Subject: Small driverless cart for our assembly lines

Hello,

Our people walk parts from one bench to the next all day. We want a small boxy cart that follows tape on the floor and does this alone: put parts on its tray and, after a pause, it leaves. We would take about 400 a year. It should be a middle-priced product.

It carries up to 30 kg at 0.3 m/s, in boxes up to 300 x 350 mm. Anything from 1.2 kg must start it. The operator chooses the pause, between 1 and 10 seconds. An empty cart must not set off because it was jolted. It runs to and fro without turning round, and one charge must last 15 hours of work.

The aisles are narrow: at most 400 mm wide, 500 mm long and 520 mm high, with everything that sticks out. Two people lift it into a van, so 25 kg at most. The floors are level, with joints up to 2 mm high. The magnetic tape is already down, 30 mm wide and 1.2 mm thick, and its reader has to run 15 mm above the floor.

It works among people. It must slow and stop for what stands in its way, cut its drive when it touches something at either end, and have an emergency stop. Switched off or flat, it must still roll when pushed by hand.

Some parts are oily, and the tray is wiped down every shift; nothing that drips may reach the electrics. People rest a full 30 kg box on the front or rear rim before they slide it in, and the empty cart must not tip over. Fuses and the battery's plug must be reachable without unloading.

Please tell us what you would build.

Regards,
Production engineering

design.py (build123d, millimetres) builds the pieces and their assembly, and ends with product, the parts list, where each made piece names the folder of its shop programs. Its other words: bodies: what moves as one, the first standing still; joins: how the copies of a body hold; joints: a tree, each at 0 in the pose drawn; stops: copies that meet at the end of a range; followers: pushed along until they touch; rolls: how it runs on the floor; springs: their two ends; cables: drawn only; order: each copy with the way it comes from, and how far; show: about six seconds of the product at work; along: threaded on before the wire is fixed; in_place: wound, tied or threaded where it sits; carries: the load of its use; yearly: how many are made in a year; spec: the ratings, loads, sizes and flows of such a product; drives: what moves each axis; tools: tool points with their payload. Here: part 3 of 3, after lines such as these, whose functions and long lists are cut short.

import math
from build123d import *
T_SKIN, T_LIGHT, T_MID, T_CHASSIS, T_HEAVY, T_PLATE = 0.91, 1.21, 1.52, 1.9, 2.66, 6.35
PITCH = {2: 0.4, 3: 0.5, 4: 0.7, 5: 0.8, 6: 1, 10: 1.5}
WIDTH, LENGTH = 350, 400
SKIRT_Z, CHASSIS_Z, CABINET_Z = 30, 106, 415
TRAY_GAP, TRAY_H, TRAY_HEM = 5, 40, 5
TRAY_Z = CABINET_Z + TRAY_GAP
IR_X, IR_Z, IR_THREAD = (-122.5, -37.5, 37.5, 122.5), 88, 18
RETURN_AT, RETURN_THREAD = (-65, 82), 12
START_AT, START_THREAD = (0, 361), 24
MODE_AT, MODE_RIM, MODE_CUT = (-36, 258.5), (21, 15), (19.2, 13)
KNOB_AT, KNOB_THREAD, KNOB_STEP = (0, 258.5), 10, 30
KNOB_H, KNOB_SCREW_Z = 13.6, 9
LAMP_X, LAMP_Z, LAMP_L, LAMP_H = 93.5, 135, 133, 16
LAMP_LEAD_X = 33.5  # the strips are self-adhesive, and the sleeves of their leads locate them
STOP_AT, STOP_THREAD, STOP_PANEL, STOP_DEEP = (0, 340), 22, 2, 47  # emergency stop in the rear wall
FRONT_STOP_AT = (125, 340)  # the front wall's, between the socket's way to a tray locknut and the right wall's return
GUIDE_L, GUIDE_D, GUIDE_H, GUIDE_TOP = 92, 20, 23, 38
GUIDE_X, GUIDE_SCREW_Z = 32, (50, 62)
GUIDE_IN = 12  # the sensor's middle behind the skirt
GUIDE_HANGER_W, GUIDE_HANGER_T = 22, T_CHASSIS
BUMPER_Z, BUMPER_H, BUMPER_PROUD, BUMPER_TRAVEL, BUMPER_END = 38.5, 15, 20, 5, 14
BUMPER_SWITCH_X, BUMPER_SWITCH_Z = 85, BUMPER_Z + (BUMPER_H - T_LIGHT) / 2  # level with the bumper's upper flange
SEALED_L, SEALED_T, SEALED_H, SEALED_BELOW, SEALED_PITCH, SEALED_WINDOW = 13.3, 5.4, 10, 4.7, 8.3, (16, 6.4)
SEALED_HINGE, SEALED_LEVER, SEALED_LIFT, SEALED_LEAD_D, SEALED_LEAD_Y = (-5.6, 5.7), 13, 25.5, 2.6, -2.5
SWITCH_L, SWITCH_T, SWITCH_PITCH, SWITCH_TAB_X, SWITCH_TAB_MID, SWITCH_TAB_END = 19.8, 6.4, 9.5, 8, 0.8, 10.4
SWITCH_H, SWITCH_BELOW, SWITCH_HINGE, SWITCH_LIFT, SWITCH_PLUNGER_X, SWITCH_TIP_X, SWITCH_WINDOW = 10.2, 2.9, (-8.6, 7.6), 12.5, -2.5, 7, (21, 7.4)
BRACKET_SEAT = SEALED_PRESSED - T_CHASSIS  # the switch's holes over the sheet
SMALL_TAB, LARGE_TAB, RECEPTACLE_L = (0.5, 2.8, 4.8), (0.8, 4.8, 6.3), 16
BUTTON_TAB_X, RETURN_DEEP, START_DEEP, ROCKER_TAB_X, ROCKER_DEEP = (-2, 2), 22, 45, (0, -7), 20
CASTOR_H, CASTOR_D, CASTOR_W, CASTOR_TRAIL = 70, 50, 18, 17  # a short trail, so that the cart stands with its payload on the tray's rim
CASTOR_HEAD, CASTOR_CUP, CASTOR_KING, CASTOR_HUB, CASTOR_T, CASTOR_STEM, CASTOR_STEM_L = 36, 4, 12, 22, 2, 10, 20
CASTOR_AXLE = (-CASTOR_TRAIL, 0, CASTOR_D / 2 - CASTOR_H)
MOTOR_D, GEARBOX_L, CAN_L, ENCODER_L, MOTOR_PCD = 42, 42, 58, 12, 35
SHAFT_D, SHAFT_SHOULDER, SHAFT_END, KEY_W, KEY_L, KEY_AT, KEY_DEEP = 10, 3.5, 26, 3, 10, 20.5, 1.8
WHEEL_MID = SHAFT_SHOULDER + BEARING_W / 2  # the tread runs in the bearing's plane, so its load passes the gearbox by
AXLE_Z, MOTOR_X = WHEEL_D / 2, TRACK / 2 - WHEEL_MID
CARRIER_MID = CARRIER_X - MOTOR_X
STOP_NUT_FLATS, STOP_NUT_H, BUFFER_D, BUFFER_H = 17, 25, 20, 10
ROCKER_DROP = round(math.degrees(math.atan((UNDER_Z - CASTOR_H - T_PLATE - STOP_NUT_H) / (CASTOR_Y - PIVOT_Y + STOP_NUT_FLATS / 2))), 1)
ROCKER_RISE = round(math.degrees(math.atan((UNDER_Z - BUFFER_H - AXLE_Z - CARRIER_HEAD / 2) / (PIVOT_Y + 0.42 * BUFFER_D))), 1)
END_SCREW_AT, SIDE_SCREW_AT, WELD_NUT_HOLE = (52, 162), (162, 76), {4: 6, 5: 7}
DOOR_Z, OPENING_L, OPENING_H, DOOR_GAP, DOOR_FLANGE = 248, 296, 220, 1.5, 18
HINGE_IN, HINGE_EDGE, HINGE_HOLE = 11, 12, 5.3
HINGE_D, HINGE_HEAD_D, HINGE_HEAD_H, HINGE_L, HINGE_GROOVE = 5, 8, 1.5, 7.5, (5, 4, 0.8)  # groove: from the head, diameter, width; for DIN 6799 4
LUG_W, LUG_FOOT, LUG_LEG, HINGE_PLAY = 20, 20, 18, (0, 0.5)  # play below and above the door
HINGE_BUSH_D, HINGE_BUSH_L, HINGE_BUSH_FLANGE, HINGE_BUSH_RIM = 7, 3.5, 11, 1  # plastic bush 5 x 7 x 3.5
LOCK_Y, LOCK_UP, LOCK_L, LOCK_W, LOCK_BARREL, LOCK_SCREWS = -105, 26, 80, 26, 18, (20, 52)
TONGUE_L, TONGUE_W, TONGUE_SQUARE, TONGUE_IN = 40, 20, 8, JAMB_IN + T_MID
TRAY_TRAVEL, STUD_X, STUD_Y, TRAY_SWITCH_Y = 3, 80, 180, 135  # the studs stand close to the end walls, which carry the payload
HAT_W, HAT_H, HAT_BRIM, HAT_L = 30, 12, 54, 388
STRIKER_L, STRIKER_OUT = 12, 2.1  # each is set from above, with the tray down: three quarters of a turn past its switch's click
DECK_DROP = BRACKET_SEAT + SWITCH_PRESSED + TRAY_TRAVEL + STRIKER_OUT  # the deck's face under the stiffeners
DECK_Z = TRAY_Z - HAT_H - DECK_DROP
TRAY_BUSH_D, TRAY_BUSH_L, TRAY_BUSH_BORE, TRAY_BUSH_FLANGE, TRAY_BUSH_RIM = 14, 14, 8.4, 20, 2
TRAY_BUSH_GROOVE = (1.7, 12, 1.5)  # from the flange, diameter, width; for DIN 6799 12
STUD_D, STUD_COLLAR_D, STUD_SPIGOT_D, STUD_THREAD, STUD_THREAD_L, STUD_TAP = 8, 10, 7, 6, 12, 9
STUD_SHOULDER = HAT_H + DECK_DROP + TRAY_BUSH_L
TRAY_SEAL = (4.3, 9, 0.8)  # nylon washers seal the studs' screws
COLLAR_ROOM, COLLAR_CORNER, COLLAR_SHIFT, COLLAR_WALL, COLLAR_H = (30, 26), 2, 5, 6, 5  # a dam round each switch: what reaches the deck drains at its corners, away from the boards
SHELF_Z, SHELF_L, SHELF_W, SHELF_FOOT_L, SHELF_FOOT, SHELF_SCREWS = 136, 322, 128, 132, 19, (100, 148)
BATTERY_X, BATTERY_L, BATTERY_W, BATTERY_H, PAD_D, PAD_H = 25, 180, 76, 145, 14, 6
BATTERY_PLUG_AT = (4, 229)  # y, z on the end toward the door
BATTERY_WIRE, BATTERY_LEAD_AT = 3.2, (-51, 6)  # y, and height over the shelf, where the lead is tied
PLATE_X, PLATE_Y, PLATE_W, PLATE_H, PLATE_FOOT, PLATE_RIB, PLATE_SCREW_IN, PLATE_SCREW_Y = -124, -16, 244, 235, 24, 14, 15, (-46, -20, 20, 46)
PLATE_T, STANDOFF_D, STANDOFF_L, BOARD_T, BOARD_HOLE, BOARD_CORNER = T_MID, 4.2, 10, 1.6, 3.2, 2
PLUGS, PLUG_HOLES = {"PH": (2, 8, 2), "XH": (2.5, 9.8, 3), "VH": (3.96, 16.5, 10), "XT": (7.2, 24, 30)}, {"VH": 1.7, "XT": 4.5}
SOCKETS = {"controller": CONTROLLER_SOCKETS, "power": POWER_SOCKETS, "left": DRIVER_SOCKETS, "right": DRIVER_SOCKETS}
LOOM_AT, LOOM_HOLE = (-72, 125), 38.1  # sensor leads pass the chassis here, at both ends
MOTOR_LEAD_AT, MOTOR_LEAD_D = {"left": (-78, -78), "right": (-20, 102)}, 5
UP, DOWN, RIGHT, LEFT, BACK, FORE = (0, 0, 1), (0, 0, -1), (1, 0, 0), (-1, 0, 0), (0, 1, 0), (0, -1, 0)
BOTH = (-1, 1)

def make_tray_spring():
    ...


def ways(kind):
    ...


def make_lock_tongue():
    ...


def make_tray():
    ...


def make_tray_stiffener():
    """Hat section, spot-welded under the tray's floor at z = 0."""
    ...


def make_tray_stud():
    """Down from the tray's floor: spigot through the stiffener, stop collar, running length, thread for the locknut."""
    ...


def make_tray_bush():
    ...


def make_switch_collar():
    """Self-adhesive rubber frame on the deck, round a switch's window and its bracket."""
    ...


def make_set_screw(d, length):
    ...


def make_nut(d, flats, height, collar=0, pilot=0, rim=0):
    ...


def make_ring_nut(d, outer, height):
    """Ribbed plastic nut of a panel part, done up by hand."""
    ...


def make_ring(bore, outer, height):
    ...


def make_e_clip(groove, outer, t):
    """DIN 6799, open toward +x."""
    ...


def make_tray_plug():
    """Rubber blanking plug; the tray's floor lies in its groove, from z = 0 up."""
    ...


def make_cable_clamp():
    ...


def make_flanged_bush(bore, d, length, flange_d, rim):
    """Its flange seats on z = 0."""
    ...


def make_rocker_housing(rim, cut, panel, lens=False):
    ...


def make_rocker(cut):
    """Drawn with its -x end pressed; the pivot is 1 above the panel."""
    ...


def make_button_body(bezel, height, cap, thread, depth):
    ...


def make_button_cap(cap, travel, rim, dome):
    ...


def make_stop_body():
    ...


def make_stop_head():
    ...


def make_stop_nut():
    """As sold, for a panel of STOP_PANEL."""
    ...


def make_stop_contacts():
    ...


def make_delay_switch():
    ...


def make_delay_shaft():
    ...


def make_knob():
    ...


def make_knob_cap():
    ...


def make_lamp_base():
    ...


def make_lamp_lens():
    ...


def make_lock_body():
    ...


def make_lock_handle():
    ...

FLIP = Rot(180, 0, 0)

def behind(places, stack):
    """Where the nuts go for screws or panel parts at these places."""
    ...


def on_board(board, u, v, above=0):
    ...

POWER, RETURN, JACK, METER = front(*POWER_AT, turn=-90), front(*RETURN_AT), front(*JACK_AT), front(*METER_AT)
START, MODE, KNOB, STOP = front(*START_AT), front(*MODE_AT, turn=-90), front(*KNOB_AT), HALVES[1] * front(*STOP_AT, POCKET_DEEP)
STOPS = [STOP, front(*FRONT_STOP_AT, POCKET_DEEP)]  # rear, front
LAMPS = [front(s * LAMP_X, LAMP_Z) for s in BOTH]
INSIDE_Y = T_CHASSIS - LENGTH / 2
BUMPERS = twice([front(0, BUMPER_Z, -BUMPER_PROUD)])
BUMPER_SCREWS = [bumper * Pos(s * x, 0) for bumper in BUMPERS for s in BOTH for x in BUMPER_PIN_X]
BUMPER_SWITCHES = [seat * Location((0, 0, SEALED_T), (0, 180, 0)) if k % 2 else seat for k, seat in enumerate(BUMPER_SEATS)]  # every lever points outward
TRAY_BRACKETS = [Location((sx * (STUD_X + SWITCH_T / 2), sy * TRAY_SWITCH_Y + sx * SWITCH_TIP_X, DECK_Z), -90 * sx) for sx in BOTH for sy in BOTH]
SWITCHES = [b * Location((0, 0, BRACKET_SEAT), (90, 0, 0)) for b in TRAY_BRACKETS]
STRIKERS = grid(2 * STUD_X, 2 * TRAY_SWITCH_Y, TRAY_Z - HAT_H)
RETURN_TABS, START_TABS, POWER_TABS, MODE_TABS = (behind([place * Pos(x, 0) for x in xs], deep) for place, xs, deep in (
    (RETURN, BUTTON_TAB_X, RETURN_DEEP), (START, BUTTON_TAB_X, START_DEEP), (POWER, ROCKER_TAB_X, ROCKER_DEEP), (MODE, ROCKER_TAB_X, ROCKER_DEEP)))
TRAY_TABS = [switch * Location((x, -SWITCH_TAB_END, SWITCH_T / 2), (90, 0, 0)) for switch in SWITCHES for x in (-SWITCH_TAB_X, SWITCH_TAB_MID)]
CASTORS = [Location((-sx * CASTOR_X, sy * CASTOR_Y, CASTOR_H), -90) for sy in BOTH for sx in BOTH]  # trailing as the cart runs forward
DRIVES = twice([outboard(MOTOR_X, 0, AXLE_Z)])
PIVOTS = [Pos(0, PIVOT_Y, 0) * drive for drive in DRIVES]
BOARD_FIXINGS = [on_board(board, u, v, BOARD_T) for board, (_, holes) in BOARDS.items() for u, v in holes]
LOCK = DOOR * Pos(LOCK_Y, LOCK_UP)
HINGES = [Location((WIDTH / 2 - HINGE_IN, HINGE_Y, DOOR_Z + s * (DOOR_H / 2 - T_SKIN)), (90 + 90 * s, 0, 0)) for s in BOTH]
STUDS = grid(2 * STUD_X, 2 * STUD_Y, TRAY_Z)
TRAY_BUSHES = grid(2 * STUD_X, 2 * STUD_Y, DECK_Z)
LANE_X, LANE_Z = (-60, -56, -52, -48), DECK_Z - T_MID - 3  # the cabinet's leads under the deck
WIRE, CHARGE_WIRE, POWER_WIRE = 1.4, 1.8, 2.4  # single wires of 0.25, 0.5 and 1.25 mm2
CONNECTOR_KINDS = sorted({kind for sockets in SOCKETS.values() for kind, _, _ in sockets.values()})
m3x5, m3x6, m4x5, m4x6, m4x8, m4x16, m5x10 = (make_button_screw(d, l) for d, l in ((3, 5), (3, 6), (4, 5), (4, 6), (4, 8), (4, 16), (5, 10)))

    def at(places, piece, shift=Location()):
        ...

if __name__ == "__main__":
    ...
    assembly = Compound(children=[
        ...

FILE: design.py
        *at([hinge * Pos(0, 0, -T_SKIN - HINGE_BUSH_RIM - play) for hinge, play in zip(HINGES, HINGE_PLAY)], make_flanged_bush(HINGE_D, HINGE_BUSH_D, HINGE_BUSH_L, HINGE_BUSH_FLANGE, HINGE_BUSH_RIM)),  # Hinge bush
        *at(HINGES, make_e_clip(HINGE_GROOVE[1], 9, 0.7), Pos(0, 0, -HINGE_GROOVE[0] - 0.75)),  # Hinge clip
        LOCK * make_lock_body(),  # Lock body-1
        LOCK * make_lock_handle(),  # Lock handle-1
        *at(behind([LOCK * Pos(0, -down) for down in LOCK_SCREWS], T_SKIN), m4x5),  # Lock screw
        LOCK * Pos(0, 0, -TONGUE_IN) * make_lock_tongue(),  # Lock tongue-1
        *at(behind([LOCK], TONGUE_IN + T_HEAVY), make_ring(4.3, 12, 1)),  # Tongue washer
        *at(behind([LOCK], TONGUE_IN + T_HEAVY + 1), m4x8),  # Tongue screw
        START * make_button_body(40, 10, 30, START_THREAD, START_DEEP),  # Start button-1
        START * make_button_cap(30, 3, 11.5, 3),  # Start cap-1
        *at(behind([START], T_SKIN), make_ring_nut(START_THREAD, 32, 7)),  # Start nut
        MODE * make_rocker_housing(MODE_RIM, MODE_CUT, T_SKIN),  # Mode switch-1
        MODE * make_rocker(MODE_CUT),  # Mode rocker-1
        KNOB * make_delay_switch(),  # Delay switch-1
        KNOB * make_delay_shaft(),  # Delay shaft-1
        KNOB * make_nut(KNOB_THREAD, 14, 2.4),  # Delay nut-1
        KNOB * make_knob(),  # Knob-1
        KNOB * make_knob_cap(),  # Knob cap-1
        KNOB * Location((0, -7.5, KNOB_SCREW_Z), (90, 0, 0)) * make_set_screw(3, 6),  # Knob screw-1
        *at(LAMPS, make_lamp_base()),  # Light strip
        *at(LAMPS, make_lamp_lens()),  # Light strip lens
        *at(STOPS, make_stop_body()),  # Emergency stop
        *at(STOPS, make_stop_head()),  # Emergency stop head
        *at(STOPS, make_stop_contacts()),  # Emergency stop contacts
        *at(STOPS, make_stop_nut(), Pos(0, 0, STOP_PANEL - T_SKIN)),  # Emergency stop nut
        *at([Pos(x, y, DECK_Z - T_MID) for x, y in (*[(sum(LANE_X) / 4, y) for y in (-106, -72, 70)], (FRONT_STOP_AT[0], -33))], make_cable_clamp(), FLIP),  # Cable clamp
        Pos(0, 0, TRAY_Z) * make_tray(),  # Tray-1
        *at([Pos(s * STUD_X, 0, TRAY_Z) for s in BOTH], make_tray_stiffener()),  # Tray stiffener
        *at(STUDS, make_tray_stud()),  # Tray stud
        *at(STUDS, make_ring(*TRAY_SEAL), Pos(0, 0, T_SKIN)),  # Tray washer
        *at(STUDS, m4x8, Pos(0, 0, T_SKIN + TRAY_SEAL[2])),  # Tray screw
        *at(behind(STUDS, STUD_SHOULDER), make_nut(STUD_THREAD, 10, 6.5, collar=2.6, rim=14.2)),  # Stud locknut

        *at(STRIKERS, make_nut(4, 9, 3.5, pilot=WELD_NUT_HOLE[4] - 0.2), Pos(0, 0, T_LIGHT)),  # Striker nut
        *at(STRIKERS, make_set_screw(4, STRIKER_L), Pos(0, 0, STRIKER_L - STRIKER_OUT)),  # Tray striker
        *at(STRIKERS, make_tray_plug(), Pos(0, 0, HAT_H)),  # Tray plug
        *at(TRAY_BRACKETS, make_switch_collar(), Pos(0, COLLAR_SHIFT - SWITCH_T / 2)),  # Switch collar
        *at(TRAY_BUSHES, make_tray_bush()),  # Tray bush
        *at(TRAY_BUSHES, make_e_clip(TRAY_BUSH_GROOVE[1], 23, 1.3), Pos(0, 0, -TRAY_BUSH_GROOVE[0] - 1.4)),  # Bush clip
        *at(TRAY_BUSHES, make_tray_spring(), Pos(0, 0, TRAY_BUSH_RIM)),  # Tray spring
    ])


# ---------------------------------------------------------------- Cables

def spot(place, x=0, y=0, z=0):
    return [round(c, 3) for c in (place * Pos(x, y, z)).position]


def way(place, direction):
    return [round(c, 3) for c in (place * Pos(direction)).position - place.position]


def lead(d, colour, *corners, first="frame"):
    """A cable along straight runs, with a bend of 3.4 diameters' radius at each corner. first: the body that its first end is fast to."""
    line = [Vector(c) for c in corners]
    runs = [(b - a).normalized() for a, b in zip(line, line[1:])]
    through = [(first, line[0], runs[0])]
    for corner, u, v in zip(line[1:], runs, runs[1:]):
        reach = 3.4 * d * math.tan(math.radians(u.get_angle(v) / 2))
        through += [("frame", corner - u * reach, u), ("frame", corner + v * reach, v)]
    through.append(("frame", line[-1], runs[-1]))
    return {"d": d, "finish": f"{colour} rubber", "through": [[body, [round(c, 2) for c in p], [round(c, 3) for c in u]] for body, p, u in through]}


def twin(d, colour, pins, corners, tabs, out):
    """A coloured and a black wire side by side, from two pins of a plug to two tabs, which they reach against the direction out."""
    return [lead(d, shade, pin, (corners[0][0] + s * d / 2, *pin[1:]), *[Vector(c) + Vector(1, 1, 1) * s * d / 2 for c in corners[1:]], Vector(tab) + Vector(out) * (3.4 * d + 3), tab)
            for s, shade, pin, tab in zip(BOTH, (colour, "black"), pins, tabs)]


def plug(board, name, along=0):
    kind, u, v = SOCKETS[board][name]
    return spot(on_board(board, u + along, v, BOARD_T + PLUGS[kind[:2]][1]))


def pins(board, name, along=0, apart=1):
    pitch = PLUGS[SOCKETS[board][name][0][:2]][0]
    return [plug(board, name, along + s * apart * pitch / 2) for s in BOTH]


def crimps(tabs, size):
    """Where the wires enter the receptacles on these tabs."""
    return [spot(tab, z=RECEPTACLE_L - size[2]) for tab in tabs]


def down_the_loom(start, end, cell, level, lane=None):
    """From a plug, through a place in the loom grommet at that end (-1: front), down to a level under the chassis. lane: the x at which it passes the battery."""
    x, y, over = LOOM_AT[0] + 6 * cell[0], end * (LOOM_AT[1] + 6 * cell[1]), CHASSIS_Z + 18
    if lane:
        return [start, (lane, *start[1:]), (lane, y - 20 * end, start[2]), (x, y, over), (x, y, level)]
    return [start, (x, *start[1:]), (x, y, start[2] if abs(y - start[1]) > 30 else over), (x, y, level)]


def sensor_leads(end, name):
    """Obstacle sensors, guide sensor and bumper switches of one end."""
    leads, tail = [], end * (LENGTH / 2 - 38)
    for k, (x, cell) in enumerate(zip(IR_X, ((-1.5, 1), (1.5, 1), (1.5, 0), (1.5, -1)))):
        run = down_the_loom(plug("controller", f"{name} IR {k + 1}"), end, cell, IR_Z)
        leads.append(lead(3.5, "black", *run, (x, run[-1][1], IR_Z), (x, tail, IR_Z)))
    low, guide = IR_Z - 8, end * (-INSIDE_Y - GUIDE_IN)
    run = down_the_loom(plug("controller", f"{name} guide"), end, (0.5, 0), low)
    leads.append(lead(4, "grey", *run, (0, run[-1][1], low), (0, guide, low), (0, guide, GUIDE_TOP + 6)))
    # The bumpers' leads keep to the skirt, clear of the castors' swing, and rise beside the guide hangers
    low, rise, y = CASTOR_H + 5, GUIDE_X + GUIDE_HANGER_W / 2 + 3, end * (SEALED_LEAD_Y - INSIDE_Y - BRACKET_SEAT)
    for k, (s, cell) in enumerate(zip(BOTH, ((-0.5, -1), (0.5, -2)))):
        run = down_the_loom(plug("power", f"{name} bumper {k + 1}"), end, cell, low, lane=PLATE_X + 33 - 5 * k if end > 0 else None)
        leads.append(lead(SEALED_LEAD_D, "yellow", *run, (s * rise, run[-1][1], low), (s * rise, y, low), (s * rise, y, BUMPER_SWITCH_Z), (s * (BUMPER_SWITCH_X - SEALED_L / 2), y, BUMPER_SWITCH_Z)))
    return leads


def skirt_leads():
    """Power switch, charging socket, return button and voltmeter."""
    meter, low, gap = spot(METER, -14, 10, -22), CASTOR_H + 6, -LENGTH / 2 + 19.5
    to_meter = down_the_loom(plug("power", "meter"), -1, (0.5, -1), IR_Z - 8)
    to_button = down_the_loom(plug("controller", "return"), -1, (-0.5, 2), RETURN_AT[1])
    return [
        *[lead(POWER_WIRE, "red", *down_the_loom(pin, -1, cell, level), (tab[0], -145, level), (tab[0], -160, tab[2]), tab)
          for pin, cell, level, tab in zip(pins("power", "switch", apart=2), ((-1.5, 0), (-1.5, -1)), (83, 80), crimps(POWER_TABS, LARGE_TAB)[::-1])],
        *[lead(CHARGE_WIRE, colour, *down_the_loom(pin, -1, cell, low), (tab[0], -160, low), (tab[0], gap, low), (tab[0], gap, tab[2]), tab)
          for colour, pin, cell, tab in zip(("black", "red"), pins("power", "charger", apart=3), ((-0.5, 1), (-0.5, 0)), [spot(JACK, 2 * s, 0, -13) for s in BOTH])],
        *twin(WIRE, "green", pins("controller", "return"), to_button[1:], crimps(RETURN_TABS, SMALL_TAB), BACK),
        lead(3, "red", *to_meter, (meter[0], to_meter[-1][1], IR_Z - 8), (meter[0], -165, meter[2]), meter)]


def jumper(d, colour, a, b, bow=1):
    """A loop between two plugs of the electronics plate."""
    x = max(a[0], b[0]) + 3.4 * d + bow
    return lead(d, colour, a, (x, *a[1:]), (x, *b[1:]), b)


def drive_leads(side, end, drive):
    """Supply and signals of one driver, and its motor's lead, which hangs in a bow for the rocker's swing."""
    socket, top = spot(drive, MOTOR_D / 2 + 5, 0, -GEARBOX_L - CAN_L - ENCODER_L / 2), plug(side, "motor")
    (x, y), lane = MOTOR_LEAD_AT[side], MOTOR_LEAD_AT["left"][0]
    return [
        *[jumper(POWER_WIRE, colour, a, b, bow) for colour, bow, a, b in zip(("black", "red"), (4, 1), pins("power", f"{side} driver"), pins(side, "supply"))],
        jumper(3.5, "grey", plug("controller", f"{side} driver"), plug(side, "signal")),
        lead(MOTOR_LEAD_D, "black", socket, (socket[0], y - 4 * end, AXLE_Z), (x, y, AXLE_Z), (x, y, top[2]), (lane, *top[1:]), top, first=f"{side} carrier")]


def up_the_lane(start, lane, *corners):
    """From a plug up to a lane under the deck, and on from there."""
    x, y, z = start
    return [start, (x + 8, y, z), (x + 26, y, LANE_Z), (LANE_X[lane], y, LANE_Z), (LANE_X[lane], corners[0][1], LANE_Z), *corners]


def cabinet_twin(colour, along, lane, corners, tabs, out):
    return twin(WIRE, colour, pins("controller", "cabinet", along), up_the_lane(plug("controller", "cabinet", along), lane, *corners)[1:], tabs, out)


def cabinet_leads():
    lamp_in, lamp_out, lamp_on = ([spot(LAMPS[k], side * LAMP_LEAD_X + s, s, -5) for s in BOTH] for k, side in ((0, -1), (0, 1), (1, -1)))
    chain = [crimps(TRAY_TABS[2 * k:2 * k + 2], SMALL_TAB) for k in (0, 1, 3, 2)]  # the tray switches, in the order of their chain
    delay, low = spot(KNOB, 5, 0, -T_SKIN - 20.5), chain[0][0][2] - 6
    return [
        *cabinet_twin("red", -12.5, 0, [(-LAMP_X - 10, -124, LANE_Z)], lamp_in, BACK),
        *[lead(WIRE, colour, a, (a[0], -186, a[2]), (b[0], -186, b[2]), b) for colour, a, b in zip(("red", "black"), lamp_out, lamp_on)],
        *cabinet_twin("blue", -7.5, 1, [(MODE_AT[0], -162, LANE_Z), (MODE_AT[0], -162, 290)], crimps(MODE_TABS, LARGE_TAB), BACK),
        lead(3, "grey", *up_the_lane(plug("controller", "delay"), 2, (-22, -152, LANE_Z), (-22, -152, 300), (delay[0], -152, delay[2]), delay)),
        *cabinet_twin("green", -2.5, 3, [(START_AT[0], -134, LANE_Z)], crimps(START_TABS, SMALL_TAB), BACK),
        *cabinet_twin("yellow", 2.5, 2, [(STOP_AT[0], 96, LANE_Z)], [spot(STOP, 0, 14 * s, 1 - STOP_DEEP) for s in BOTH], FORE),
        *cabinet_twin("yellow", 12.5, 3, [(FRONT_STOP_AT[0], 30, LANE_Z), (FRONT_STOP_AT[0], -96, LANE_Z)], [spot(STOPS[1], 0, 14 * s, 1 - STOP_DEEP) for s in BOTH], BACK),
        *cabinet_twin("white", 7.5, 0, [(LANE_X[0], TRAY_SWITCH_Y - 26, low - 2)], chain[1], DOWN),
        *[lead(WIRE, colour, a[k], (*a[k][:2], low - 3 * k), (*b[k][:2], low - 3 * k), b[k]) for a, b in zip(chain, chain[1:]) for k, colour in enumerate(("white", "black"))]]


def battery_leads():
    """Down to the shelf, through the tie beside the battery, and up to its plug."""
    (y, high), end, leads = BATTERY_LEAD_AT, BATTERY_X + BATTERY_L / 2, []
    for s, colour, pin in zip(BOTH, ("black", "red"), pins("power", "battery")):
        x, low, tab = LOOM_AT[0] + 2, (y + s * (BATTERY_WIRE / 2 + 0.1), SHELF_Z + high), (BATTERY_PLUG_AT[0] + s * PLUGS["XT"][0] / 2, BATTERY_PLUG_AT[1])
        leads.append(lead(BATTERY_WIRE, colour, pin, (x, *pin[1:]), (x, *low), (end + 27, *low), (end + 27, *tab), (end - 6, *tab)))
    return leads


# ---------------------------------------------------------------- Product

def copies(name, first, last=None):
    return [f"{name}-{k}" for k in range(first, (last or first) + 1)]


def share(name, k, count):
    """The copies of group k (from 0), where each group has count of them."""
    return copies(name, k * count + 1, (k + 1) * count)


def made(material, finish, name):
    return {name: {"folder": name.lower().replace(" ", "_"), "material": material, "finish": finish}}


def bought(name, finish, material, grams, *threads, **more):
    return {"bought": name, "finish": finish, "material": material, "grams": grams, **({"threads": list(threads)} if threads else {}), **more}


def thread(male, d, pitch, z0, z1, x=0, y=0):
    return {"male": male, "d": d, "pitch": pitch, "from": [x, y, z0], "to": [x, y, z1]}


def joint(name, kind, on, place, at, axis, span=None, **more):
    return {"name": name, "type": kind, "on": on, "moves": name, "at": spot(place, *at), "axis": way(place, axis), **({"range": span} if span else {}), **more}


def put(names, direction, travel):
    return {"put": [names] if isinstance(names, str) else names, "from": list(direction), "travel": travel}


def from_below(names, *moves):
    """Into the cabinet through its open foot; the moves run from the piece's place outward."""
    return {"put": [names] if isinstance(names, str) else names, "path": [*map(list, moves), [0, 0, CHASSIS_Z - CABINET_Z]]}


def group(name, first, *steps):
    return {"group": name, "steps": [{"put": first if isinstance(first, list) else [first]}, *steps]}


def switch_steps(bracket, parts, n, screws, outward):
    """Switch n on its bracket; outward points away from the bracket."""
    return group(f"{bracket} {n}", f"{bracket}-{n}", put([f"{part}-{n}" for part in parts], outward, 10), put(share("Switch screw", screws, 2), outward, 12))


def end_steps(k):
    """Sensors and bumper of the front (0) or the rear (1)."""
    out, inward = (FORE, BACK) if k == 0 else (BACK, FORE)
    return [
        put(share("Obstacle sensor", k, 4), out, 45), put(share("Obstacle sensor nut", k, 4), inward, 40),
        *[step for n in (2 * k + 1, 2 * k + 2) for step in (switch_steps("Bumper bracket", ("Bumper switch", "Bumper switch lever"), n, n - 1, UP), put(f"@Bumper bracket {n}", inward, 20))],
        put(share("Bracket screw", k, 4), out, 10),
        group(f"guide {k + 1}", f"Guide sensor-{k + 1}", put(share("Guide hanger", k, 2), UP, 15), put(share("Hanger nut", k, 4), inward, 8), put(share("Guide screw", k, 2), UP, 12)),
        put(f"@guide {k + 1}", DOWN, 50), put(share("Hanger screw", k, 4), out, 12),
        put(share("Bumper block", k, 2), inward, 20), put(share("Block screw", k, 4), out, 18),
        put(share("Bumper pin", k, 4), inward, 40), put(share("Bumper spring", k, 4), out, 24),
        put(f"Bumper-{k + 1}", out, 24), put(share("Bumper screw", k, 4), out, 12)]


def castor_copies(n):
    return [f"Castor {part}-{n}" for part in ("head", "fork", "wheel")]


def rocker_steps(k):
    """The right (0) or left (1) rocker, built on the bench and pinned into its hanger from the cart's middle."""
    n, (out, inward) = k + 1, (RIGHT, LEFT) if k == 0 else (LEFT, RIGHT)
    return [
        group(f"wheel {n}", f"Wheel hub-{n}", {"put": [f"Tyre-{n}"], "in_place": "poured"}),  # the tread has no way in: it is injected round the primed hub
        group(f"carrier {n}", f"Motor carrier-{n}", put(f"Rocker bush-{2 * n - 1}", out, 15), put(f"Rocker bush-{2 * n}", inward, 15),
              put([f"Gear motor-{n}", f"Motor shaft-{n}"], inward, 70), put(share("Motor screw", k, 4), out, 20),
              put([f"Bearing outer ring-{n}", f"Bearing inner ring-{n}"], out, 25), put(f"Wheel spacer-{n}", out, 20), put(f"Key-{n}", way(DRIVES[k], RIGHT), 6),
              put(f"@wheel {n}", out, 35), put(f"Wheel washer-{n}", out, 25), put(f"Wheel screw-{n}", out, 30),
              put(f"Castor arm-{n}", UP, 15), put(share("Arm screw", k, 2), UP, 25), put(castor_copies(n + 2), DOWN, 30), put(f"Rocker stop nut-{n}", UP, 20)),
        put(f"@carrier {n}", DOWN, 100), put(f"Rocker sleeve-{n}", DOWN, 25), put(f"Rocker pin-{n}", inward, 65), put(f"Rocker clip-{n}", DOWN, 25)]


def bridge_steps():
    """The rear bridge with both rockers, and the front one with its castors, each screwed up between the skirts."""
    nuts, screws = ([share(name, k, 2) for k in range(4)] for name in ("Bridge nut", "Bridge screw"))
    return [
        put(copies("Rocker buffer", 1, 2), DOWN, 15),
        group("rear bridge", "Rocker bridge-1", put(copies("Drive hanger", 1, 2), DOWN, 25), put(nuts[2], RIGHT, 8), put(nuts[3], LEFT, 8), *rocker_steps(0), *rocker_steps(1)),
        put("@rear bridge", DOWN, 110), put(copies("Drive screw", 1, 4), DOWN, 14), put(screws[2], LEFT, 12), put(screws[3], RIGHT, 12), put(copies("Motor grommet", 1, 2), UP, 14),
        group("front bridge", "Castor bridge-1", put(nuts[0], LEFT, 8), put(nuts[1], RIGHT, 8), *[put(castor_copies(n), DOWN, 30) for n in (1, 2)], put(copies("Castor nut", 1, 2), UP, 22)),
        {"put": ["@front bridge"], "path": [[0, 3, 0], [0, 0, -80]]}, put(screws[0], RIGHT, 12), put(screws[1], LEFT, 12)]


BOARD_COPY = {"controller": "Controller board-1", "power": "Power board-1", "left": "Driver board-1", "right": "Driver board-2"}
SOLDERED = [(f"{kind} connector-{k + 1}", BOARD_COPY[board]) for kind in CONNECTOR_KINDS
            for k, board in enumerate(board for board, sockets in SOCKETS.items() for socket in sockets.values() if socket[0] == kind)]
SOLDERED += [(f"Driver chip-{n}", f"Driver board-{n}") for n in (1, 2)]
WALLS = ["Front wall-1", "Rear wall-1", "Right wall-1", "Left wall-1"]
LEVERS = copies("Bumper switch lever", 1, 4) + copies("Microswitch lever", 1, 4)
SIDES, ENDS = ("right", "left"), ("front", "rear")
BLUE, CREAM, BLACK = "#2f5a98 paint", "#e2e0d8 paint", "black plastic"
DOOR_SWING = round(2 * math.degrees(math.atan((HINGE_EDGE + DOOR_GAP) / HINGE_IN)) - 0.1, 1)  # the door's face meets the edge of the opening

MOTOR = "planetary gear motor 42 mm, 24 V 20 W, 40:1, 50 rpm, 2.7 N m, 1.3 A, with Hall encoder"
CASTOR = "swivel castor with short trail, 50 x 18 rubber, offset 17, stem M10 x 20, 40 kg"
MICROSWITCH = "subminiature microswitch with lever, 20 x 10, 5 A, tab 2.8, operating force 0.16 N"
SEALED_SWITCH = "sealed long-stroke microswitch with leaf lever, 13.3 x 10, NC, 30 V 0.1 A, IP67, with lead and plug"
IR = "diffuse infrared proximity sensor M18, 5 V, NPN, 0.8 m"
POWER_SWITCH = "rectangular rocker switch 26.5 x 13.5, cut-out 24 x 11.5, 1-pole, 16 A"
MODE_SWITCH = "rectangular rocker switch 21 x 15, cut-out 19.2 x 13, 1-pole, 6 A"
RETURN_BUTTON = "panel push button 12 mm, momentary, green cap, 1 A"
START_BUTTON = "domed push button 24 mm, 40 mm bezel, momentary, green, 3 A"
STOP_BUTTON = "emergency stop button 22 mm, 30 mm head, twist release, 1 NC"
DELAY_SWITCH = "rotary switch, 4 positions, 1 pole, M10 bush, solder lugs"  # its lead, with a plug of its own, is soldered on at the bench
FLUTED_KNOB = "fluted control knob 24 x 13, metal cap, 6 mm shaft"
VOLTMETER = "panel voltmeter with low-voltage alarm, 64 x 33, 5 to 60 V"
LIGHT_STRIP = "self-adhesive LED light strip 133 x 16, green, 24 V 1 W"
SWING_LOCK = "swing-handle cabinet lock 80 x 26, quarter turn"

product = {
    "name": "Load-sensing tape-guided transport cart",
    "yearly": 400,
    "pieces": {
        **{name: piece for each in ("Chassis", "Bumper", "Rocker bridge", "Drive hanger") for name, piece in made("steel DC01", BLUE, each).items()},
        **made("steel DC01", "zinc steel", "Castor bridge"), **made("mild steel S235", "zinc steel", "Castor arm"), **made("structural steel S355", "zinc steel", "Lock tongue"),
        **{name: piece for each in ("Front wall", "Rear wall", "Stop pocket", "Right wall", "Left wall", "Deck", "Hinge lug", "Door jamb", "Door") for name, piece in made("steel DC01", CREAM, each).items()},
        **{name: piece for each in ("Guide hanger", "Battery shelf", "Battery cradle", "Electronics plate") for name, piece in made("galvanised steel DX51D", "zinc steel", each).items()},
        **{name: piece for each in ("Bumper pin", "Hinge pin", "Rocker pin", "Tray stud") for name, piece in made("stainless steel 303", "stainless steel", each).items()},
        **{name: piece for each in ("Tray spring", "Bumper spring") for name, piece in made("spring steel", "zinc steel", each).items()},
        **{name: piece for each in ("Controller board", "Power board", "Driver board") for name, piece in made("FR4", "green", each).items()},
        **made("stainless steel 304", "stainless steel", "Tray"), **made("stainless steel 304", "stainless steel", "Tray stiffener"),
        **made("aluminium 6063-T6", "aluminium", "Switch bracket"), **made("aluminium 6063-T6", "aluminium", "Bumper bracket"),
        **made("acetal (POM)", "white plastic", "Bumper block"), **made("acetal (POM)", "white plastic", "Tray bush"), **made("rubber NBR", "black rubber", "Switch collar"),
        **made("aluminium 6061-T6", "aluminium", "Motor carrier"), **made("aluminium 6061-T6", "aluminium", "Wheel hub"), **made("TPU", "#c8502a rubber", "Tyre"),
        **{name: {"bought": size, **({"finish": "stainless steel"} if size.startswith("ISO7380") else {})} for size, names in {
            "ISO7380 M3x5": ["Bracket screw"], "ISO7380 M3x6": ["Board screw"], "ISO7380 M4x5": ["Lock screw"], "ISO7380 M4x6": ["Shelf screw"], "ISO7380 M4x16": ["Motor screw"],
            "ISO7380 M4x8": ["Guide screw", "Hanger screw", "Bumper screw", "Bridge screw", "Wheel screw", "Tongue screw", "Tray screw"],
            "ISO7380 M5x10": ["Drive screw", "Cabinet screw"], "ISO7045 M2x10": ["Switch screw"], "TAPPING 2.9x13": ["Block screw"],
            "ISO4026 M3x6": ["Knob screw"], "ISO4035 M8x1": ["Socket nut"], "ISO7380 M6x20": ["Arm screw"], "NYLON M4": ["Tray washer"],
            "CLINCH M4": ["Hanger nut", "Bridge nut", "Shelf nut"], "CLINCH M5": ["Drive nut"], "STANDOFF M3x10": ["Standoff"],
            "DIN6799 4": ["Hinge clip"], "DIN6799 8": ["Rocker clip"], "DIN6799 12": ["Bush clip"], "FOOT 14x6": ["Battery pad"], "FOOT 20x10": ["Rocker buffer"],
            "BEARING 6000": ["Bearing outer ring", "Bearing inner ring"]}.items() for name in names},
        "Charging socket": {"bought": "JACK 5.5x2.1", "finish": BLACK},
        "Weld nut": bought("hexagon weld nut DIN929 M5", "steel", "mild steel", 1.5, thread(False, 5, PITCH[5], -0.6, 4)),
        "Striker nut": bought("hexagon weld nut DIN929 M4, stainless", "stainless steel", "stainless steel 304", 1.3, thread(False, 4, PITCH[4], -0.6, 3.5)),
        "Tray striker": bought("set screw ISO4026 M4 x 12 with nylon locking patch, stainless", "stainless steel", "stainless steel 304", 0.9, thread(True, 4, PITCH[4], 0, -STRIKER_L)),
        "Stud locknut": bought("flange nut with nylon insert DIN6926 M6", "zinc steel", "steel", 3.6, thread(False, STUD_THREAD, PITCH[STUD_THREAD], 0, 9.1)),
        "Pilot pin": bought("projection weld pin 5 x 10, head 11 x 1.5", "steel", "mild steel", 2.6),
        "Wheel spacer": bought("spacer ring 10 x 14 x 3, steel", "steel", "steel", 1.7),
        "Wheel washer": bought("shaft end washer M4, 16 x 1.5, zinc steel", "zinc steel", "steel", 2.2),
        "Tongue washer": bought("large or penny washer ISO7093 M4, 12 x 1, zinc steel", "zinc steel", "steel", 0.8),
        "Key": bought("square-ended parallel key DIN6885 B 3 x 3 x 10, steel C45", "steel", "steel C45", 0.7),
        "Castor nut": bought("flange nut with nylon insert DIN6926 M10", "zinc steel", "steel", 14, thread(False, CASTOR_STEM, PITCH[CASTOR_STEM], 0, 13.5)),
        "Rocker stop nut": bought("hexagon coupling nut M10 x 25, 17 across flats", "zinc steel", "steel", 36, thread(False, CASTOR_STEM, PITCH[CASTOR_STEM], 0, STOP_NUT_H)),
        "Rocker sleeve": bought("round spacer 30 long, bore 10.2, outside 16, aluminium", "aluminium", "aluminium", 9.7),
        "Rocker bush": bought("flanged plain bush 10 x 12 x 10, flange 18, plastic", "dark grey plastic", "filled pa6 with solid lubricant", 0.71),
        "Tray plug": bought("push-in rubber blanking plug for an 8 mm hole, 1 mm panel", "grey rubber", "rubber NBR", 0.4),
        "Hinge bush": bought("flanged plain bush 5 x 7 x 3.5, flange 11, plastic", "dark grey plastic", "filled pa6 with solid lubricant", 0.18),
        "Gear motor": bought(MOTOR, "grey zinc steel", "steel and zinc", 600, *[thread(False, 4, PITCH[4], 0, -8, *spot(Rot(0, 0, 45 + 90 * k), MOTOR_PCD / 2)[:2]) for k in range(4)]),
        "Motor shaft": bought(MOTOR, "steel", "steel C45", 22, thread(False, 4, PITCH[4], SHAFT_END, SHAFT_END - 10)),
        "Castor head": bought(CASTOR, "zinc steel", "zinc steel", 40, thread(True, CASTOR_STEM, PITCH[CASTOR_STEM], 0, CASTOR_STEM_L)),
        "Castor fork": bought(CASTOR, "zinc steel", "zinc steel", 57), "Castor wheel": bought(CASTOR, "grey", "rubber", 32),
        "Loom grommet": bought("nylon snap bushing SB 1500-21, hole 38.1, bore 33.3", BLACK, "pa66", 3.6),
        "Motor grommet": bought("strain relief bushing, hole 10 x 9, round cord 5", BLACK, "pa6", 0.95),
        "Door foam": bought("self-adhesive EPDM foam strip 10 x 3, 120 long", "black", "foam", 0.5),
        "Loom tie": bought("self-adhesive tie mount 20 x 20 with a cable tie 4.8 wide", "white plastic", "pa66", 2),
        "Battery tie": bought("self-adhesive tie mount 19 x 19 with a cable tie 3.6 wide", "white plastic", "pa66", 1.2),
        "Cable clamp": bought("self-adhesive flat cable clamp, 21 wide", "white plastic", "pa66", 1),
        "Obstacle sensor": bought(IR, BLACK, "abs", 22, thread(True, IR_THREAD, 1, 0, -30)), "Obstacle sensor nut": bought(IR, BLACK, "abs", 1, thread(False, IR_THREAD, 1, 0, 5)),
        "Guide sensor": bought("magnetic tape guide sensor, 8 Hall points, 24 V, 5 V serial output", "#26382f plastic", "abs", 70, *[thread(False, 4, PITCH[4], 0, -9, s * GUIDE_X) for s in BOTH]),
        "Microswitch": bought(MICROSWITCH, BLACK, "pbt", 1.3), "Microswitch lever": bought(MICROSWITCH, "stainless steel", "stainless steel 301", 0.15),
        "Microswitch terminals": bought(MICROSWITCH, "silver-plated", "brass", 0.29),
        "Bumper switch": bought(SEALED_SWITCH, BLACK, "pbt", 1.2), "Bumper switch lever": bought(SEALED_SWITCH, "stainless steel", "stainless steel 301", 0.12),
        "Small receptacle": bought("insulated push-on receptacle 2.8 x 0.5", "red plastic", "brass", 0.4), "Large receptacle": bought("insulated push-on receptacle 4.8 x 0.8, 15 A", "red plastic", "brass", 0.7),
        "Power switch": bought(POWER_SWITCH, BLACK, "pa66", 4), "Power rocker": bought(POWER_SWITCH, "#b01820 plastic", "pc", 1),
        "Mode switch": bought(MODE_SWITCH, BLACK, "pa66", 2.8), "Mode rocker": bought(MODE_SWITCH, BLACK, "pa66", 0.9),
        "Return button": bought(RETURN_BUTTON, BLACK, "pa66", 3, thread(True, RETURN_THREAD, 1, 0, -13)), "Return cap": bought(RETURN_BUTTON, "#1fa845 plastic", "abs", 0.6),
        "Return nut": bought(RETURN_BUTTON, BLACK, "pa66", 0.3, thread(False, RETURN_THREAD, 1, 0, 3)),
        "Start button": bought(START_BUTTON, BLACK, "abs", 20, thread(True, START_THREAD, 1.5, 0, -27)), "Start cap": bought(START_BUTTON, "#0cc48c plastic", "pc", 4),
        "Start nut": bought(START_BUTTON, BLACK, "abs", 2.5, thread(False, START_THREAD, 1.5, 0, 7)),
        "Emergency stop": bought(STOP_BUTTON, BLACK, "pa6", 14, thread(True, STOP_THREAD, 1.5, -13, -0.5)), "Emergency stop head": bought(STOP_BUTTON, "red plastic", "pa6", 9),
        "Emergency stop contacts": bought(STOP_BUTTON, "grey plastic", "pa6", 17), "Emergency stop nut": bought(STOP_BUTTON, "grey plastic", "pa6", 4, thread(False, STOP_THREAD, 1.5, -8, -STOP_PANEL)),
        "Delay switch": bought(DELAY_SWITCH, BLACK, "pa6", 11, thread(True, KNOB_THREAD, 0.75, -T_SKIN, 6)), "Delay shaft": bought(DELAY_SWITCH, "steel", "steel", 4),
        "Delay nut": bought(DELAY_SWITCH, "nickel", "brass", 1.8, thread(False, KNOB_THREAD, 0.75, 0, 2.4)),
        "Knob": bought(FLUTED_KNOB, BLACK, "bakelite", 6, {"male": False, "d": 3, "pitch": PITCH[3], "from": [0, -10, KNOB_SCREW_Z], "to": [0, -3, KNOB_SCREW_Z]}),
        "Knob cap": bought(FLUTED_KNOB, "aluminium", "aluminium", 0.4),
        "Voltmeter": bought(VOLTMETER, BLACK, "abs", 28), "Voltmeter keypad": bought(VOLTMETER, "#3f55b8 plastic", "pet", 0.6), "Voltmeter display": bought(VOLTMETER, "#3a0a0e plastic", "acrylic", 2.2),
        "Light strip": bought(LIGHT_STRIP, "#10b880 plastic", "aluminium", 10),
        "Light strip lens": bought(LIGHT_STRIP, "#b4ffe6 plastic", "pc", 4),
        "Lock body": bought(SWING_LOCK, "chrome", "zinc", 70, *[thread(False, 4, PITCH[4], 0, 5, 0, -down) for down in LOCK_SCREWS]),
        "Lock handle": bought(SWING_LOCK, "chrome", "zinc", 45, thread(False, 4, PITCH[4], 0.2 - TONGUE_IN - T_HEAVY, 8 - TONGUE_IN)),
        "Battery": bought("lithium-ion battery pack 24 V 26 Ah, 6S, with protection board and thermistor, 20 A", "#2a6fc0 plastic", "cells in a PVC sleeve", 3500),
        "Battery plug": bought("XT60 plug, 30 A", "yellow plastic", "pa66", 4),
        "Battery strap": bought("hook-and-loop cinch strap 25 x 600", "black", "fabric", 12, flexible=True),
        "Driver chip": bought("DRV8874PWP H-bridge motor driver, 37 V 6 A, 0.2 ohm", BLACK, "epoxy", 0.1),
        "Heat sink": bought("finned heat sink 14 x 14 x 10", "black anodised aluminium", "aluminium", 2.8),
        **{f"{kind} connector": bought(f"{kind if kind == 'XT60' else 'JST ' + kind[:2]} header with keyed plug, {ways(kind)} ways, {PLUGS[kind[:2]][2]} A",
                                       "yellow plastic" if kind == "XT60" else "white plastic", "pa66", round(ways(kind) * {"PH": 0.1, "XH": 0.2, "VH": 0.7, "XT": 3.5}[kind[:2]], 1))
           for kind in CONNECTOR_KINDS},
    },
    "bodies": {
        "frame": ["Chassis-1"],
        **{f"{side} carrier": [f"Motor carrier-{k + 1}", f"Gear motor-{k + 1}", f"Bearing outer ring-{k + 1}", f"Castor arm-{k + 1}", f"Castor head-{k + 3}", f"Rocker stop nut-{k + 1}",
                               *share("Rocker bush", k, 2), *share("Arm screw", k, 2), *share("Motor screw", k, 4)] for k, side in enumerate(SIDES)},
        **{f"{side} wheel": [f"{name}-{k + 1}" for name in ("Wheel hub", "Tyre", "Motor shaft", "Key", "Bearing inner ring", "Wheel spacer", "Wheel washer", "Wheel screw")] for k, side in enumerate(SIDES)},
        **{f"swivel {n}": [f"Castor fork-{n}"] for n in range(1, 5)}, **{f"castor {n}": [f"Castor wheel-{n}"] for n in range(1, 5)},
        "tray": ["Tray-1", *copies("Tray stiffener", 1, 2), *[copy for name in ("Tray stud", "Tray washer", "Tray screw", "Stud locknut", "Striker nut", "Tray striker", "Tray plug") for copy in copies(name, 1, 4)]],
        **{f"{end} bumper": [f"Bumper-{k + 1}", *share("Bumper pin", k, 4), *share("Bumper screw", k, 4)] for k, end in enumerate(ENDS)},
        **{f"lever {k + 1}": [lever] for k, lever in enumerate(LEVERS)},
        "door": ["Door-1", "Lock body-1", *copies("Lock screw", 1, 2)], "lock": ["Lock handle-1", "Lock tongue-1", "Tongue washer-1", "Tongue screw-1"],
        "delay knob": ["Delay shaft-1", "Knob-1", "Knob cap-1", "Knob screw-1"], "start": ["Start cap-1"], "return": ["Return cap-1"], "stop": ["Emergency stop head-1"], "front stop": ["Emergency stop head-2"],
        "mode": ["Mode rocker-1"], "power": ["Power rocker-1"],
    },
    "joins": [
        # Spot welds of the cabinet, the tray and the rockers' bridge; the weld nuts and pins are projection-welded, the stop pockets are tacked
        *[[end, side, "weld"] for end in WALLS[:2] for side in WALLS[2:]], *[["Deck-1", wall, "weld"] for wall in WALLS],
        *[[copy, "Right wall-1", "weld"] for copy in ("Hinge lug-1", "Hinge lug-2", "Door jamb-1")], ["Stop pocket-1", "Rear wall-1", "weld"], ["Stop pocket-2", "Front wall-1", "weld"], *[[hanger, "Rocker bridge-1", "weld"] for hanger in copies("Drive hanger", 1, 2)],
        *[[nut, wall, "weld"] for k, wall in enumerate(WALLS) for nut in share("Weld nut", k, 2)], *[[pin, "Chassis-1", "weld"] for pin in copies("Pilot pin", 1, 2)],
        *[[hat, "Tray-1", "weld"] for hat in copies("Tray stiffener", 1, 2)], *[[nut, f"Tray stiffener-{k + 1}", "weld"] for k in range(2) for nut in share("Striker nut", k, 2)],
        # Self-clinching nuts and standoffs, and bushes. The bushes are sold oversize and drawn as pressed
        *[[nut, "Chassis-1", "press"] for nut in copies("Drive nut", 1, 4) + copies("Shelf nut", 1, 4)], *[[nut, "Battery shelf-1", "press"] for nut in copies("Shelf nut", 5, 12)],
        *[[nut, f"Guide hanger-{k + 1}", "press"] for k in range(4) for nut in share("Hanger nut", k, 2)],
        *[[nut, bridge, "press"] for k, bridge in enumerate(("Castor bridge-1", "Rocker bridge-1")) for nut in share("Bridge nut", k, 4)],
        *[[standoff, "Electronics plate-1", "press"] for standoff in copies("Standoff", 1, len(BOARD_FIXINGS))],
        *[[f"Hinge bush-{n}", f"Hinge lug-{n}", "press"] for n in (1, 2)],
        *[[bush, f"Motor carrier-{k + 1}", "press"] for k in range(2) for bush in share("Rocker bush", k, 2)], *[[f"Tyre-{n}", f"Wheel hub-{n}", "overmould"] for n in (1, 2)],
        # Snap-in parts, adhesive parts and soldered ones
        *[[copy, "Chassis-1", "snap"] for copy in ("Power switch-1", "Voltmeter-1", *copies("Loom grommet", 1, 2), *copies("Motor grommet", 1, 2))], ["Mode switch-1", "Front wall-1", "snap"],
        *[[pad, "Battery cradle-1", "glue"] for pad in copies("Battery pad", 1, 4)], *[[clamp, "Deck-1", "glue"] for clamp in copies("Cable clamp", 1, 4)],
        *[[f"Light strip-{n}", other, "glue"] for n in (1, 2) for other in (f"Light strip lens-{n}", "Front wall-1")], *[[f"Voltmeter {face}-1", "Voltmeter-1", "glue"] for face in ("keypad", "display")],
        ["Door foam-1", "Door jamb-1", "glue"], *[[tie, "Chassis-1", "glue"] for tie in copies("Loom tie", 1, 2)], ["Battery tie-1", "Battery shelf-1", "glue"],
        *[[f"Rocker buffer-{n}", "Chassis-1", "glue"] for n in (1, 2)], *[[collar, "Deck-1", "glue"] for collar in copies("Switch collar", 1, 4)], *[[copy, "Tray-1", "snap"] for copy in copies("Tray plug", 1, 4)],
        *[[f"Heat sink-{n}", f"Driver chip-{n}", "glue"] for n in (1, 2)], *[[part, board, "solder"] for part, board in SOLDERED],
        # Push-on receptacles and the battery's plug hold by their sprung contacts, which are drawn as a grip all round
        *[[receptacle, unit, "press"] for size, units in (("Small", ("Return button-1", "Start button-1", *copies("Microswitch terminals", 1, 4))), ("Large", ("Power switch-1", "Mode switch-1")))
          for k, unit in enumerate(units) for receptacle in share(f"{size} receptacle", k, 2)],
        ["Battery plug-1", "Battery-1", "press"],
        # The rockers' stop nuts and the screws of wheels, motors, castor arms, bumpers, tray and lock take a medium threadlocker, which has no join
    ],

    "joints": [
        *[joint(f"{side} carrier", "hinge", "frame", pivot, (0, 0, CARRIER_MID), axis, [-ROCKER_DROP, ROCKER_RISE]) for side, pivot, axis in zip(SIDES, PIVOTS, (DOWN, UP))],
        *[joint(f"{side} wheel", "hinge", f"{side} carrier", drive, (0, 0, WHEEL_MID), axis) for side, drive, axis in zip(SIDES, DRIVES, (UP, DOWN))],
        *[joint(f"swivel {k + 1}", "hinge", on, CASTORS[k], (0, 0, 0), UP) for k, on in enumerate(("frame", "frame", "right carrier", "left carrier"))],
        *[joint(f"castor {k + 1}", "hinge", f"swivel {k + 1}", castor, CASTOR_AXLE, BACK) for k, castor in enumerate(CASTORS)],
        joint("tray", "slide", "frame", Location(), (0, 0, TRAY_Z), DOWN, [0, TRAY_TRAVEL]),
        *[joint(f"{end} bumper", "slide", "frame", bumper, (0, 0, 0), DOWN, [0, BUMPER_TRAVEL]) for end, bumper in zip(ENDS, BUMPERS)],
        *[joint(f"lever {k + 1}", "hinge", "frame", switch, (*SEALED_HINGE, SEALED_T / 2), DOWN, [0, 24]) for k, switch in enumerate(BUMPER_SWITCHES)],
        *[joint(f"lever {k + 5}", "hinge", "frame", switch, (*SWITCH_HINGE, SWITCH_T / 2), DOWN, [0, 10.5]) for k, switch in enumerate(SWITCHES)],
        joint("door", "hinge", "frame", HINGES[0], (0, 0, 0), UP, [0, DOOR_SWING], after={"lock": 90}),
        joint("lock", "hinge", "door", LOCK, (0, 0, 0), UP, [0, 90], holds_by=["Lock body-1", "Lock handle-1"]),
        joint("delay knob", "hinge", "frame", KNOB, (0, 0, 0), DOWN, [0, 3 * KNOB_STEP]),
        joint("start", "slide", "frame", START, (0, 0, 10), DOWN, [0, 3]), joint("return", "slide", "frame", RETURN, (0, 0, 5), DOWN, [0, 1.5]),
        joint("stop", "slide", "frame", STOP, (0, 0, 11), DOWN, [0, 5]), joint("front stop", "slide", "frame", STOPS[1], (0, 0, 11), DOWN, [0, 5]),
        joint("mode", "hinge", "frame", MODE, (0, 0, 1), BACK, [0, 20]), joint("power", "hinge", "frame", POWER, (0, 0, 1), BACK, [0, 20]),
    ],
    "stops": [
        *[stop for k, side in enumerate(SIDES) for stop in (
            {"joint": f"{side} carrier", "at": ROCKER_RISE, "between": [f"Motor carrier-{k + 1}", f"Rocker buffer-{k + 1}"]},
            {"joint": f"{side} carrier", "at": -ROCKER_DROP, "between": [f"Rocker stop nut-{k + 1}", "Chassis-1"]})],
        {"joint": "tray", "at": 0, "between": ["Stud locknut-1", "Tray bush-1"]}, {"joint": "tray", "at": TRAY_TRAVEL, "between": ["Tray stud-1", "Tray bush-1"]},
        *[stop for k, end in enumerate(ENDS) for stop in (
            {"joint": f"{end} bumper", "at": 0, "between": [f"Bumper pin-{4 * k + 1}", f"Bumper block-{2 * k + 1}"]},
            {"joint": f"{end} bumper", "at": BUMPER_TRAVEL, "between": [f"Bumper-{k + 1}", "Chassis-1"]})],
        {"joint": "door", "at": 0, "between": ["Door-1", "Door foam-1"]}, {"joint": "door", "at": DOOR_SWING, "between": ["Door-1", "Right wall-1"]},
    ],
    "followers": [{"joint": f"lever {k + 1}", "between": [lever, f"Bumper-{k // 2 + 1}" if k < 4 else f"Tray striker-{k - 3}"], "toward": -1} for k, lever in enumerate(LEVERS)],
    "springs": [
        *[{"copy": f"Tray spring-{k + 1}", "from": ["frame", spot(bush, z=TRAY_BUSH_RIM)], "to": ["tray", spot(bush, z=DECK_DROP)]} for k, bush in enumerate(TRAY_BUSHES)],
        *[{"copy": f"Bumper spring-{k + 1}", "from": ["frame", spot(screw, z=-BUMPER_PROUD)], "to": [f"{ENDS[k // 4]} bumper", spot(screw, z=-T_LIGHT)]} for k, screw in enumerate(BUMPER_SCREWS)],
    ],
    # 2,000 rpm through 40:1, held to 0.3 m/s by the encoders, since the bumper's stroke is short; the driver's current limit of 2.4 A gives the peak
    "drives": [{"joint": f"{side} wheel", "by": [f"Gear motor-{k + 1}", f"Motor shaft-{k + 1}"], "rated": 2.7, "peak": 5, "speed": 276, "brake": False} for k, side in enumerate(SIDES)],
    "tools": [{"on": "Tray-1", "at": [0, 0, TRAY_Z + T_SKIN], "payload_kg": 30}],
    "carries": [{"on": ["Tray-1"], "newtons": 300}],
    "rolls": {"along": list(FORE), "wheels": [*[[f"{side} wheel", f"Tyre-{k + 1}"] for k, side in enumerate(SIDES)], *[[f"castor {n}", f"Castor wheel-{n}"] for n in range(1, 5)]]},
    # Sheathed leads are drawn as one cable for all their cores
    # Rails. BAT: battery, 24 V, 20 A, by two 2.5 mm2 wires and XT60 plugs to the power board; the charging socket joins it through a 3 A fuse and 0.5 mm2 wires.
    #   +24V: BAT through the 10 A fuse and the power switch, by two 1.25 mm2 wires. AUX, behind a 2 A fuse, feeds the meter, controller, light strips, guide sensors and stop circuit, 0.3 A.
    #   MOTOR: +24V through a soft-start transistor and the relay, 5 A peak, by two 1.25 mm2 wires to each driver; a diode returns to BAT what the motors give as they slow.
    #     The full pack has 25.2 V; if it drops out, a 26 V suppressor on each driver board holds MOTOR under 34 V.
    #   +5V: step-down converter on the controller board, 0.55 A, fed with AUX by the link. The link's other cores are signals, each behind a resistor or AUX's fuse.
    # Motors and encoders: one driver board each, 2.4 A peak, by a 5 mm six-core lead; PWM and encoder signals by the 3.5 mm leads to the controller. The drivers brake by shorting the motor.
    #   A relay on each driver board, fed with +5V, lies in its motor's lead: switched off, or without pack or fuse, the motors are open, and a pushed cart feeds nothing.
    # Obstacle sensors (5 V), guide sensors (24 V, serial) and return button: the controller's side sockets, each by its own lead through a loom grommet.
    # Start button, mode switch, light strips, four tray switches in parallel and the two emergency stops: the controller's 12-way cabinet plug. The delay switch has a 5-way plug.
    # Stop circuit: AUX, the two emergency stops, put in series on the controller board, the two normally closed switches of the bumper that leads, and that direction's transistor feed the relay's coil and the soft-start transistor.
    #   Either of the two cuts MOTOR alone. The fallen relay lays MOTOR on a 10 ohm resistor, which stops the loaded cart in about 40 mm.
    #   The processor reads the emergency stops and each bumper, and after a stop it waits for the start or return button; the cart can back away from a pressed bumper.
    "cables": [
        *battery_leads(), jumper(5, "grey", plug("power", "link"), plug("controller", "link")),
        *drive_leads("right", 1, DRIVES[0]), *drive_leads("left", -1, DRIVES[1]),
        *sensor_leads(-1, "front"), *sensor_leads(1, "rear"), *skirt_leads(), *cabinet_leads(),
    ],
    # The chassis is powder-coated after its nuts and pins are in, and the cabinet after its welds; each lead is plugged in as its two ends are there
    "order": [
        {"put": ["Chassis-1"]}, put(copies("Drive nut", 1, 4), UP, 8), put(copies("Shelf nut", 1, 4), DOWN, 8), put(copies("Pilot pin", 1, 2), DOWN, 14),
        put(copies("Loom grommet", 1, 2), UP, 14), put(copies("Loom tie", 1, 2), UP, 12),
        put("Charging socket-1", FORE, 18), put("Socket nut-1", BACK, 15), put(["Return button-1", "Return cap-1"], FORE, 28), put("Return nut-1", BACK, 24),
        *end_steps(0), *end_steps(1),
        put(["Power switch-1", "Power rocker-1"], FORE, 25), put(["Voltmeter-1", "Voltmeter keypad-1", "Voltmeter display-1"], FORE, 28),
        put(copies("Small receptacle", 1, 2), BACK, 10), put(copies("Large receptacle", 1, 2), BACK, 10),
        *bridge_steps(),
        group("shelf", "Battery shelf-1", put(copies("Shelf nut", 5, 12), DOWN, 8), put("Battery cradle-1", UP, 20), put(copies("Shelf screw", 5, 8), UP, 25), put(copies("Battery pad", 1, 4), UP, 25),
              put("Battery tie-1", UP, 15)),
        put("@shelf", UP, 40), put(copies("Shelf screw", 1, 4), UP, 12),
        *[group(board, board, put([part for part, on in SOLDERED if on == board], RIGHT, 20), *([put(f"Heat sink-{board[-1]}", RIGHT, 20)] if board.startswith("Driver") else [])) for board in BOARD_COPY.values()],
        group("electronics", "Electronics plate-1", put(copies("Standoff", 1, len(BOARD_FIXINGS)), LEFT, 15), *[put(f"@{board}", RIGHT, 20) for board in BOARD_COPY.values()],
              put(copies("Board screw", 1, len(BOARD_FIXINGS)), RIGHT, 20)),
        put("@electronics", UP, 30), put(copies("Shelf screw", 9, 12), UP, 12),
        put("Battery-1", UP, 30), {"put": copies("Battery strap", 1, 2), "in_place": "tied"}, put("Battery plug-1", RIGHT, 15),  # the straps are threaded through the shelf beforehand
        group("right wall", "Right wall-1", put(["Hinge lug-1", "Hinge lug-2", "Door jamb-1"], LEFT, 25), put(share("Weld nut", 2, 2), UP, 10)),
        group("rear wall", "Rear wall-1", put("Stop pocket-1", FORE, 25), put(share("Weld nut", 1, 2), UP, 10)),
        group("front wall", "Front wall-1", put("Stop pocket-2", BACK, 25), put(share("Weld nut", 0, 2), UP, 10)), group("left wall", "Left wall-1", put(share("Weld nut", 3, 2), UP, 10)),
        group("door", "Door-1", put(["Lock body-1", "Lock handle-1"], RIGHT, 30), put(copies("Lock screw", 1, 2), LEFT, 12)),
        *[group(f"stiffener {k + 1}", f"Tray stiffener-{k + 1}", put(share("Striker nut", k, 2), UP, 15)) for k in range(2)],
        group("tray", "Tray-1", put("@stiffener 1", DOWN, 15), put("@stiffener 2", DOWN, 15), put(copies("Tray stud", 1, 4), DOWN, 20), put(copies("Tray washer", 1, 4), UP, 12), put(copies("Tray screw", 1, 4), UP, 12)),
        group("cabinet", "Deck-1", put("@right wall", RIGHT, 30), put("@left wall", LEFT, 30), put("@front wall", FORE, 40), put("@rear wall", BACK, 40),
              put(copies("Tray bush", 1, 4), UP, 30), put(copies("Bush clip", 1, 4), LEFT, 18),
              *[step for n in range(1, 5) for step in (
                  switch_steps("Switch bracket", ("Microswitch", "Microswitch lever", "Microswitch terminals"), n, n + 3, RIGHT if n < 3 else LEFT), put(f"@Switch bracket {n}", UP, 30))],
              *[put(names, DOWN, CABINET_Z - CHASSIS_Z) for names in (copies("Bracket screw", 9, 16), copies("Small receptacle", 5, 12))],
              put(copies("Switch collar", 1, 4), UP, 30), put(copies("Cable clamp", 1, 4), DOWN, 15),
              put(["Start button-1", "Start cap-1"], FORE, 50), put("Start nut-1", BACK, 48), put(["Mode switch-1", "Mode rocker-1"], FORE, 25),
              from_below(copies("Small receptacle", 3, 4), (0, 15, 0)), from_below(copies("Large receptacle", 3, 4), (0, 40, 0)),
              from_below(["Delay switch-1", "Delay shaft-1"], (0, 65, 0)), put("Delay nut-1", FORE, 16), put(["Knob-1", "Knob cap-1"], FORE, 16), put("Knob screw-1", DOWN, 12),
              *[put([f"Light strip-{n}", f"Light strip lens-{n}"], FORE, 10) for n in (1, 2)],
              put(["Emergency stop-1", "Emergency stop head-1"], BACK, 45), from_below("Emergency stop nut-1", (0, -50, 0)), from_below("Emergency stop contacts-1", (0, -30, 0)),
              put(["Emergency stop-2", "Emergency stop head-2"], FORE, 45), from_below("Emergency stop nut-2", (0, 50, 0)), from_below("Emergency stop contacts-2", (0, 30, 0)),
              put("Door foam-1", RIGHT, 30), put("Hinge bush-1", UP, 10), put("Hinge bush-2", DOWN, 10), put("@door", RIGHT, 30),
              *[from_below(f"Hinge pin-{k + 1}", (0, 0, -14 * s), (-40, 0, 0)) for k, s in enumerate(BOTH)], put(copies("Hinge clip", 1, 2), LEFT, 15),
              put("Lock tongue-1", LEFT, 10), put("Tongue washer-1", LEFT, 10), put("Tongue screw-1", LEFT, 12),
              put(copies("Tray spring", 1, 4), UP, 30), put("@tray", UP, 60),
              put(copies("Stud locknut", 1, 4), DOWN, CABINET_Z - CHASSIS_Z), put(copies("Tray striker", 1, 4), UP, 18), put(copies("Tray plug", 1, 4), UP, 10)),
        put("@cabinet", UP, 280), put(copies("Cabinet screw", 1, 8), DOWN, 14),
    ],
    "show": [
        {"move": {"delay knob": KNOB_STEP, "tray": TRAY_TRAVEL}, "seconds": 0.6}, {"light": True, "seconds": 0.4},
        {"move": {"roll": 600}, "seconds": 1.8}, {"move": {"tray": 0, "return": 1.5}, "seconds": 0.4},
        {"move": {"return": 0, **{f"swivel {n}": 180 for n in range(1, 5)}}, "seconds": 0.6}, {"move": {"roll": 0}, "seconds": 1.8},
        {"move": {"lock": 90}, "seconds": 0.3}, {"move": {"door": 95}, "seconds": 0.9},
    ],
    "spec": {"size": [WIDTH, None, TRAY_Z + TRAY_H], "grams": 20500, "volts": 24, "watts": 30, "run_hours": 15},
}
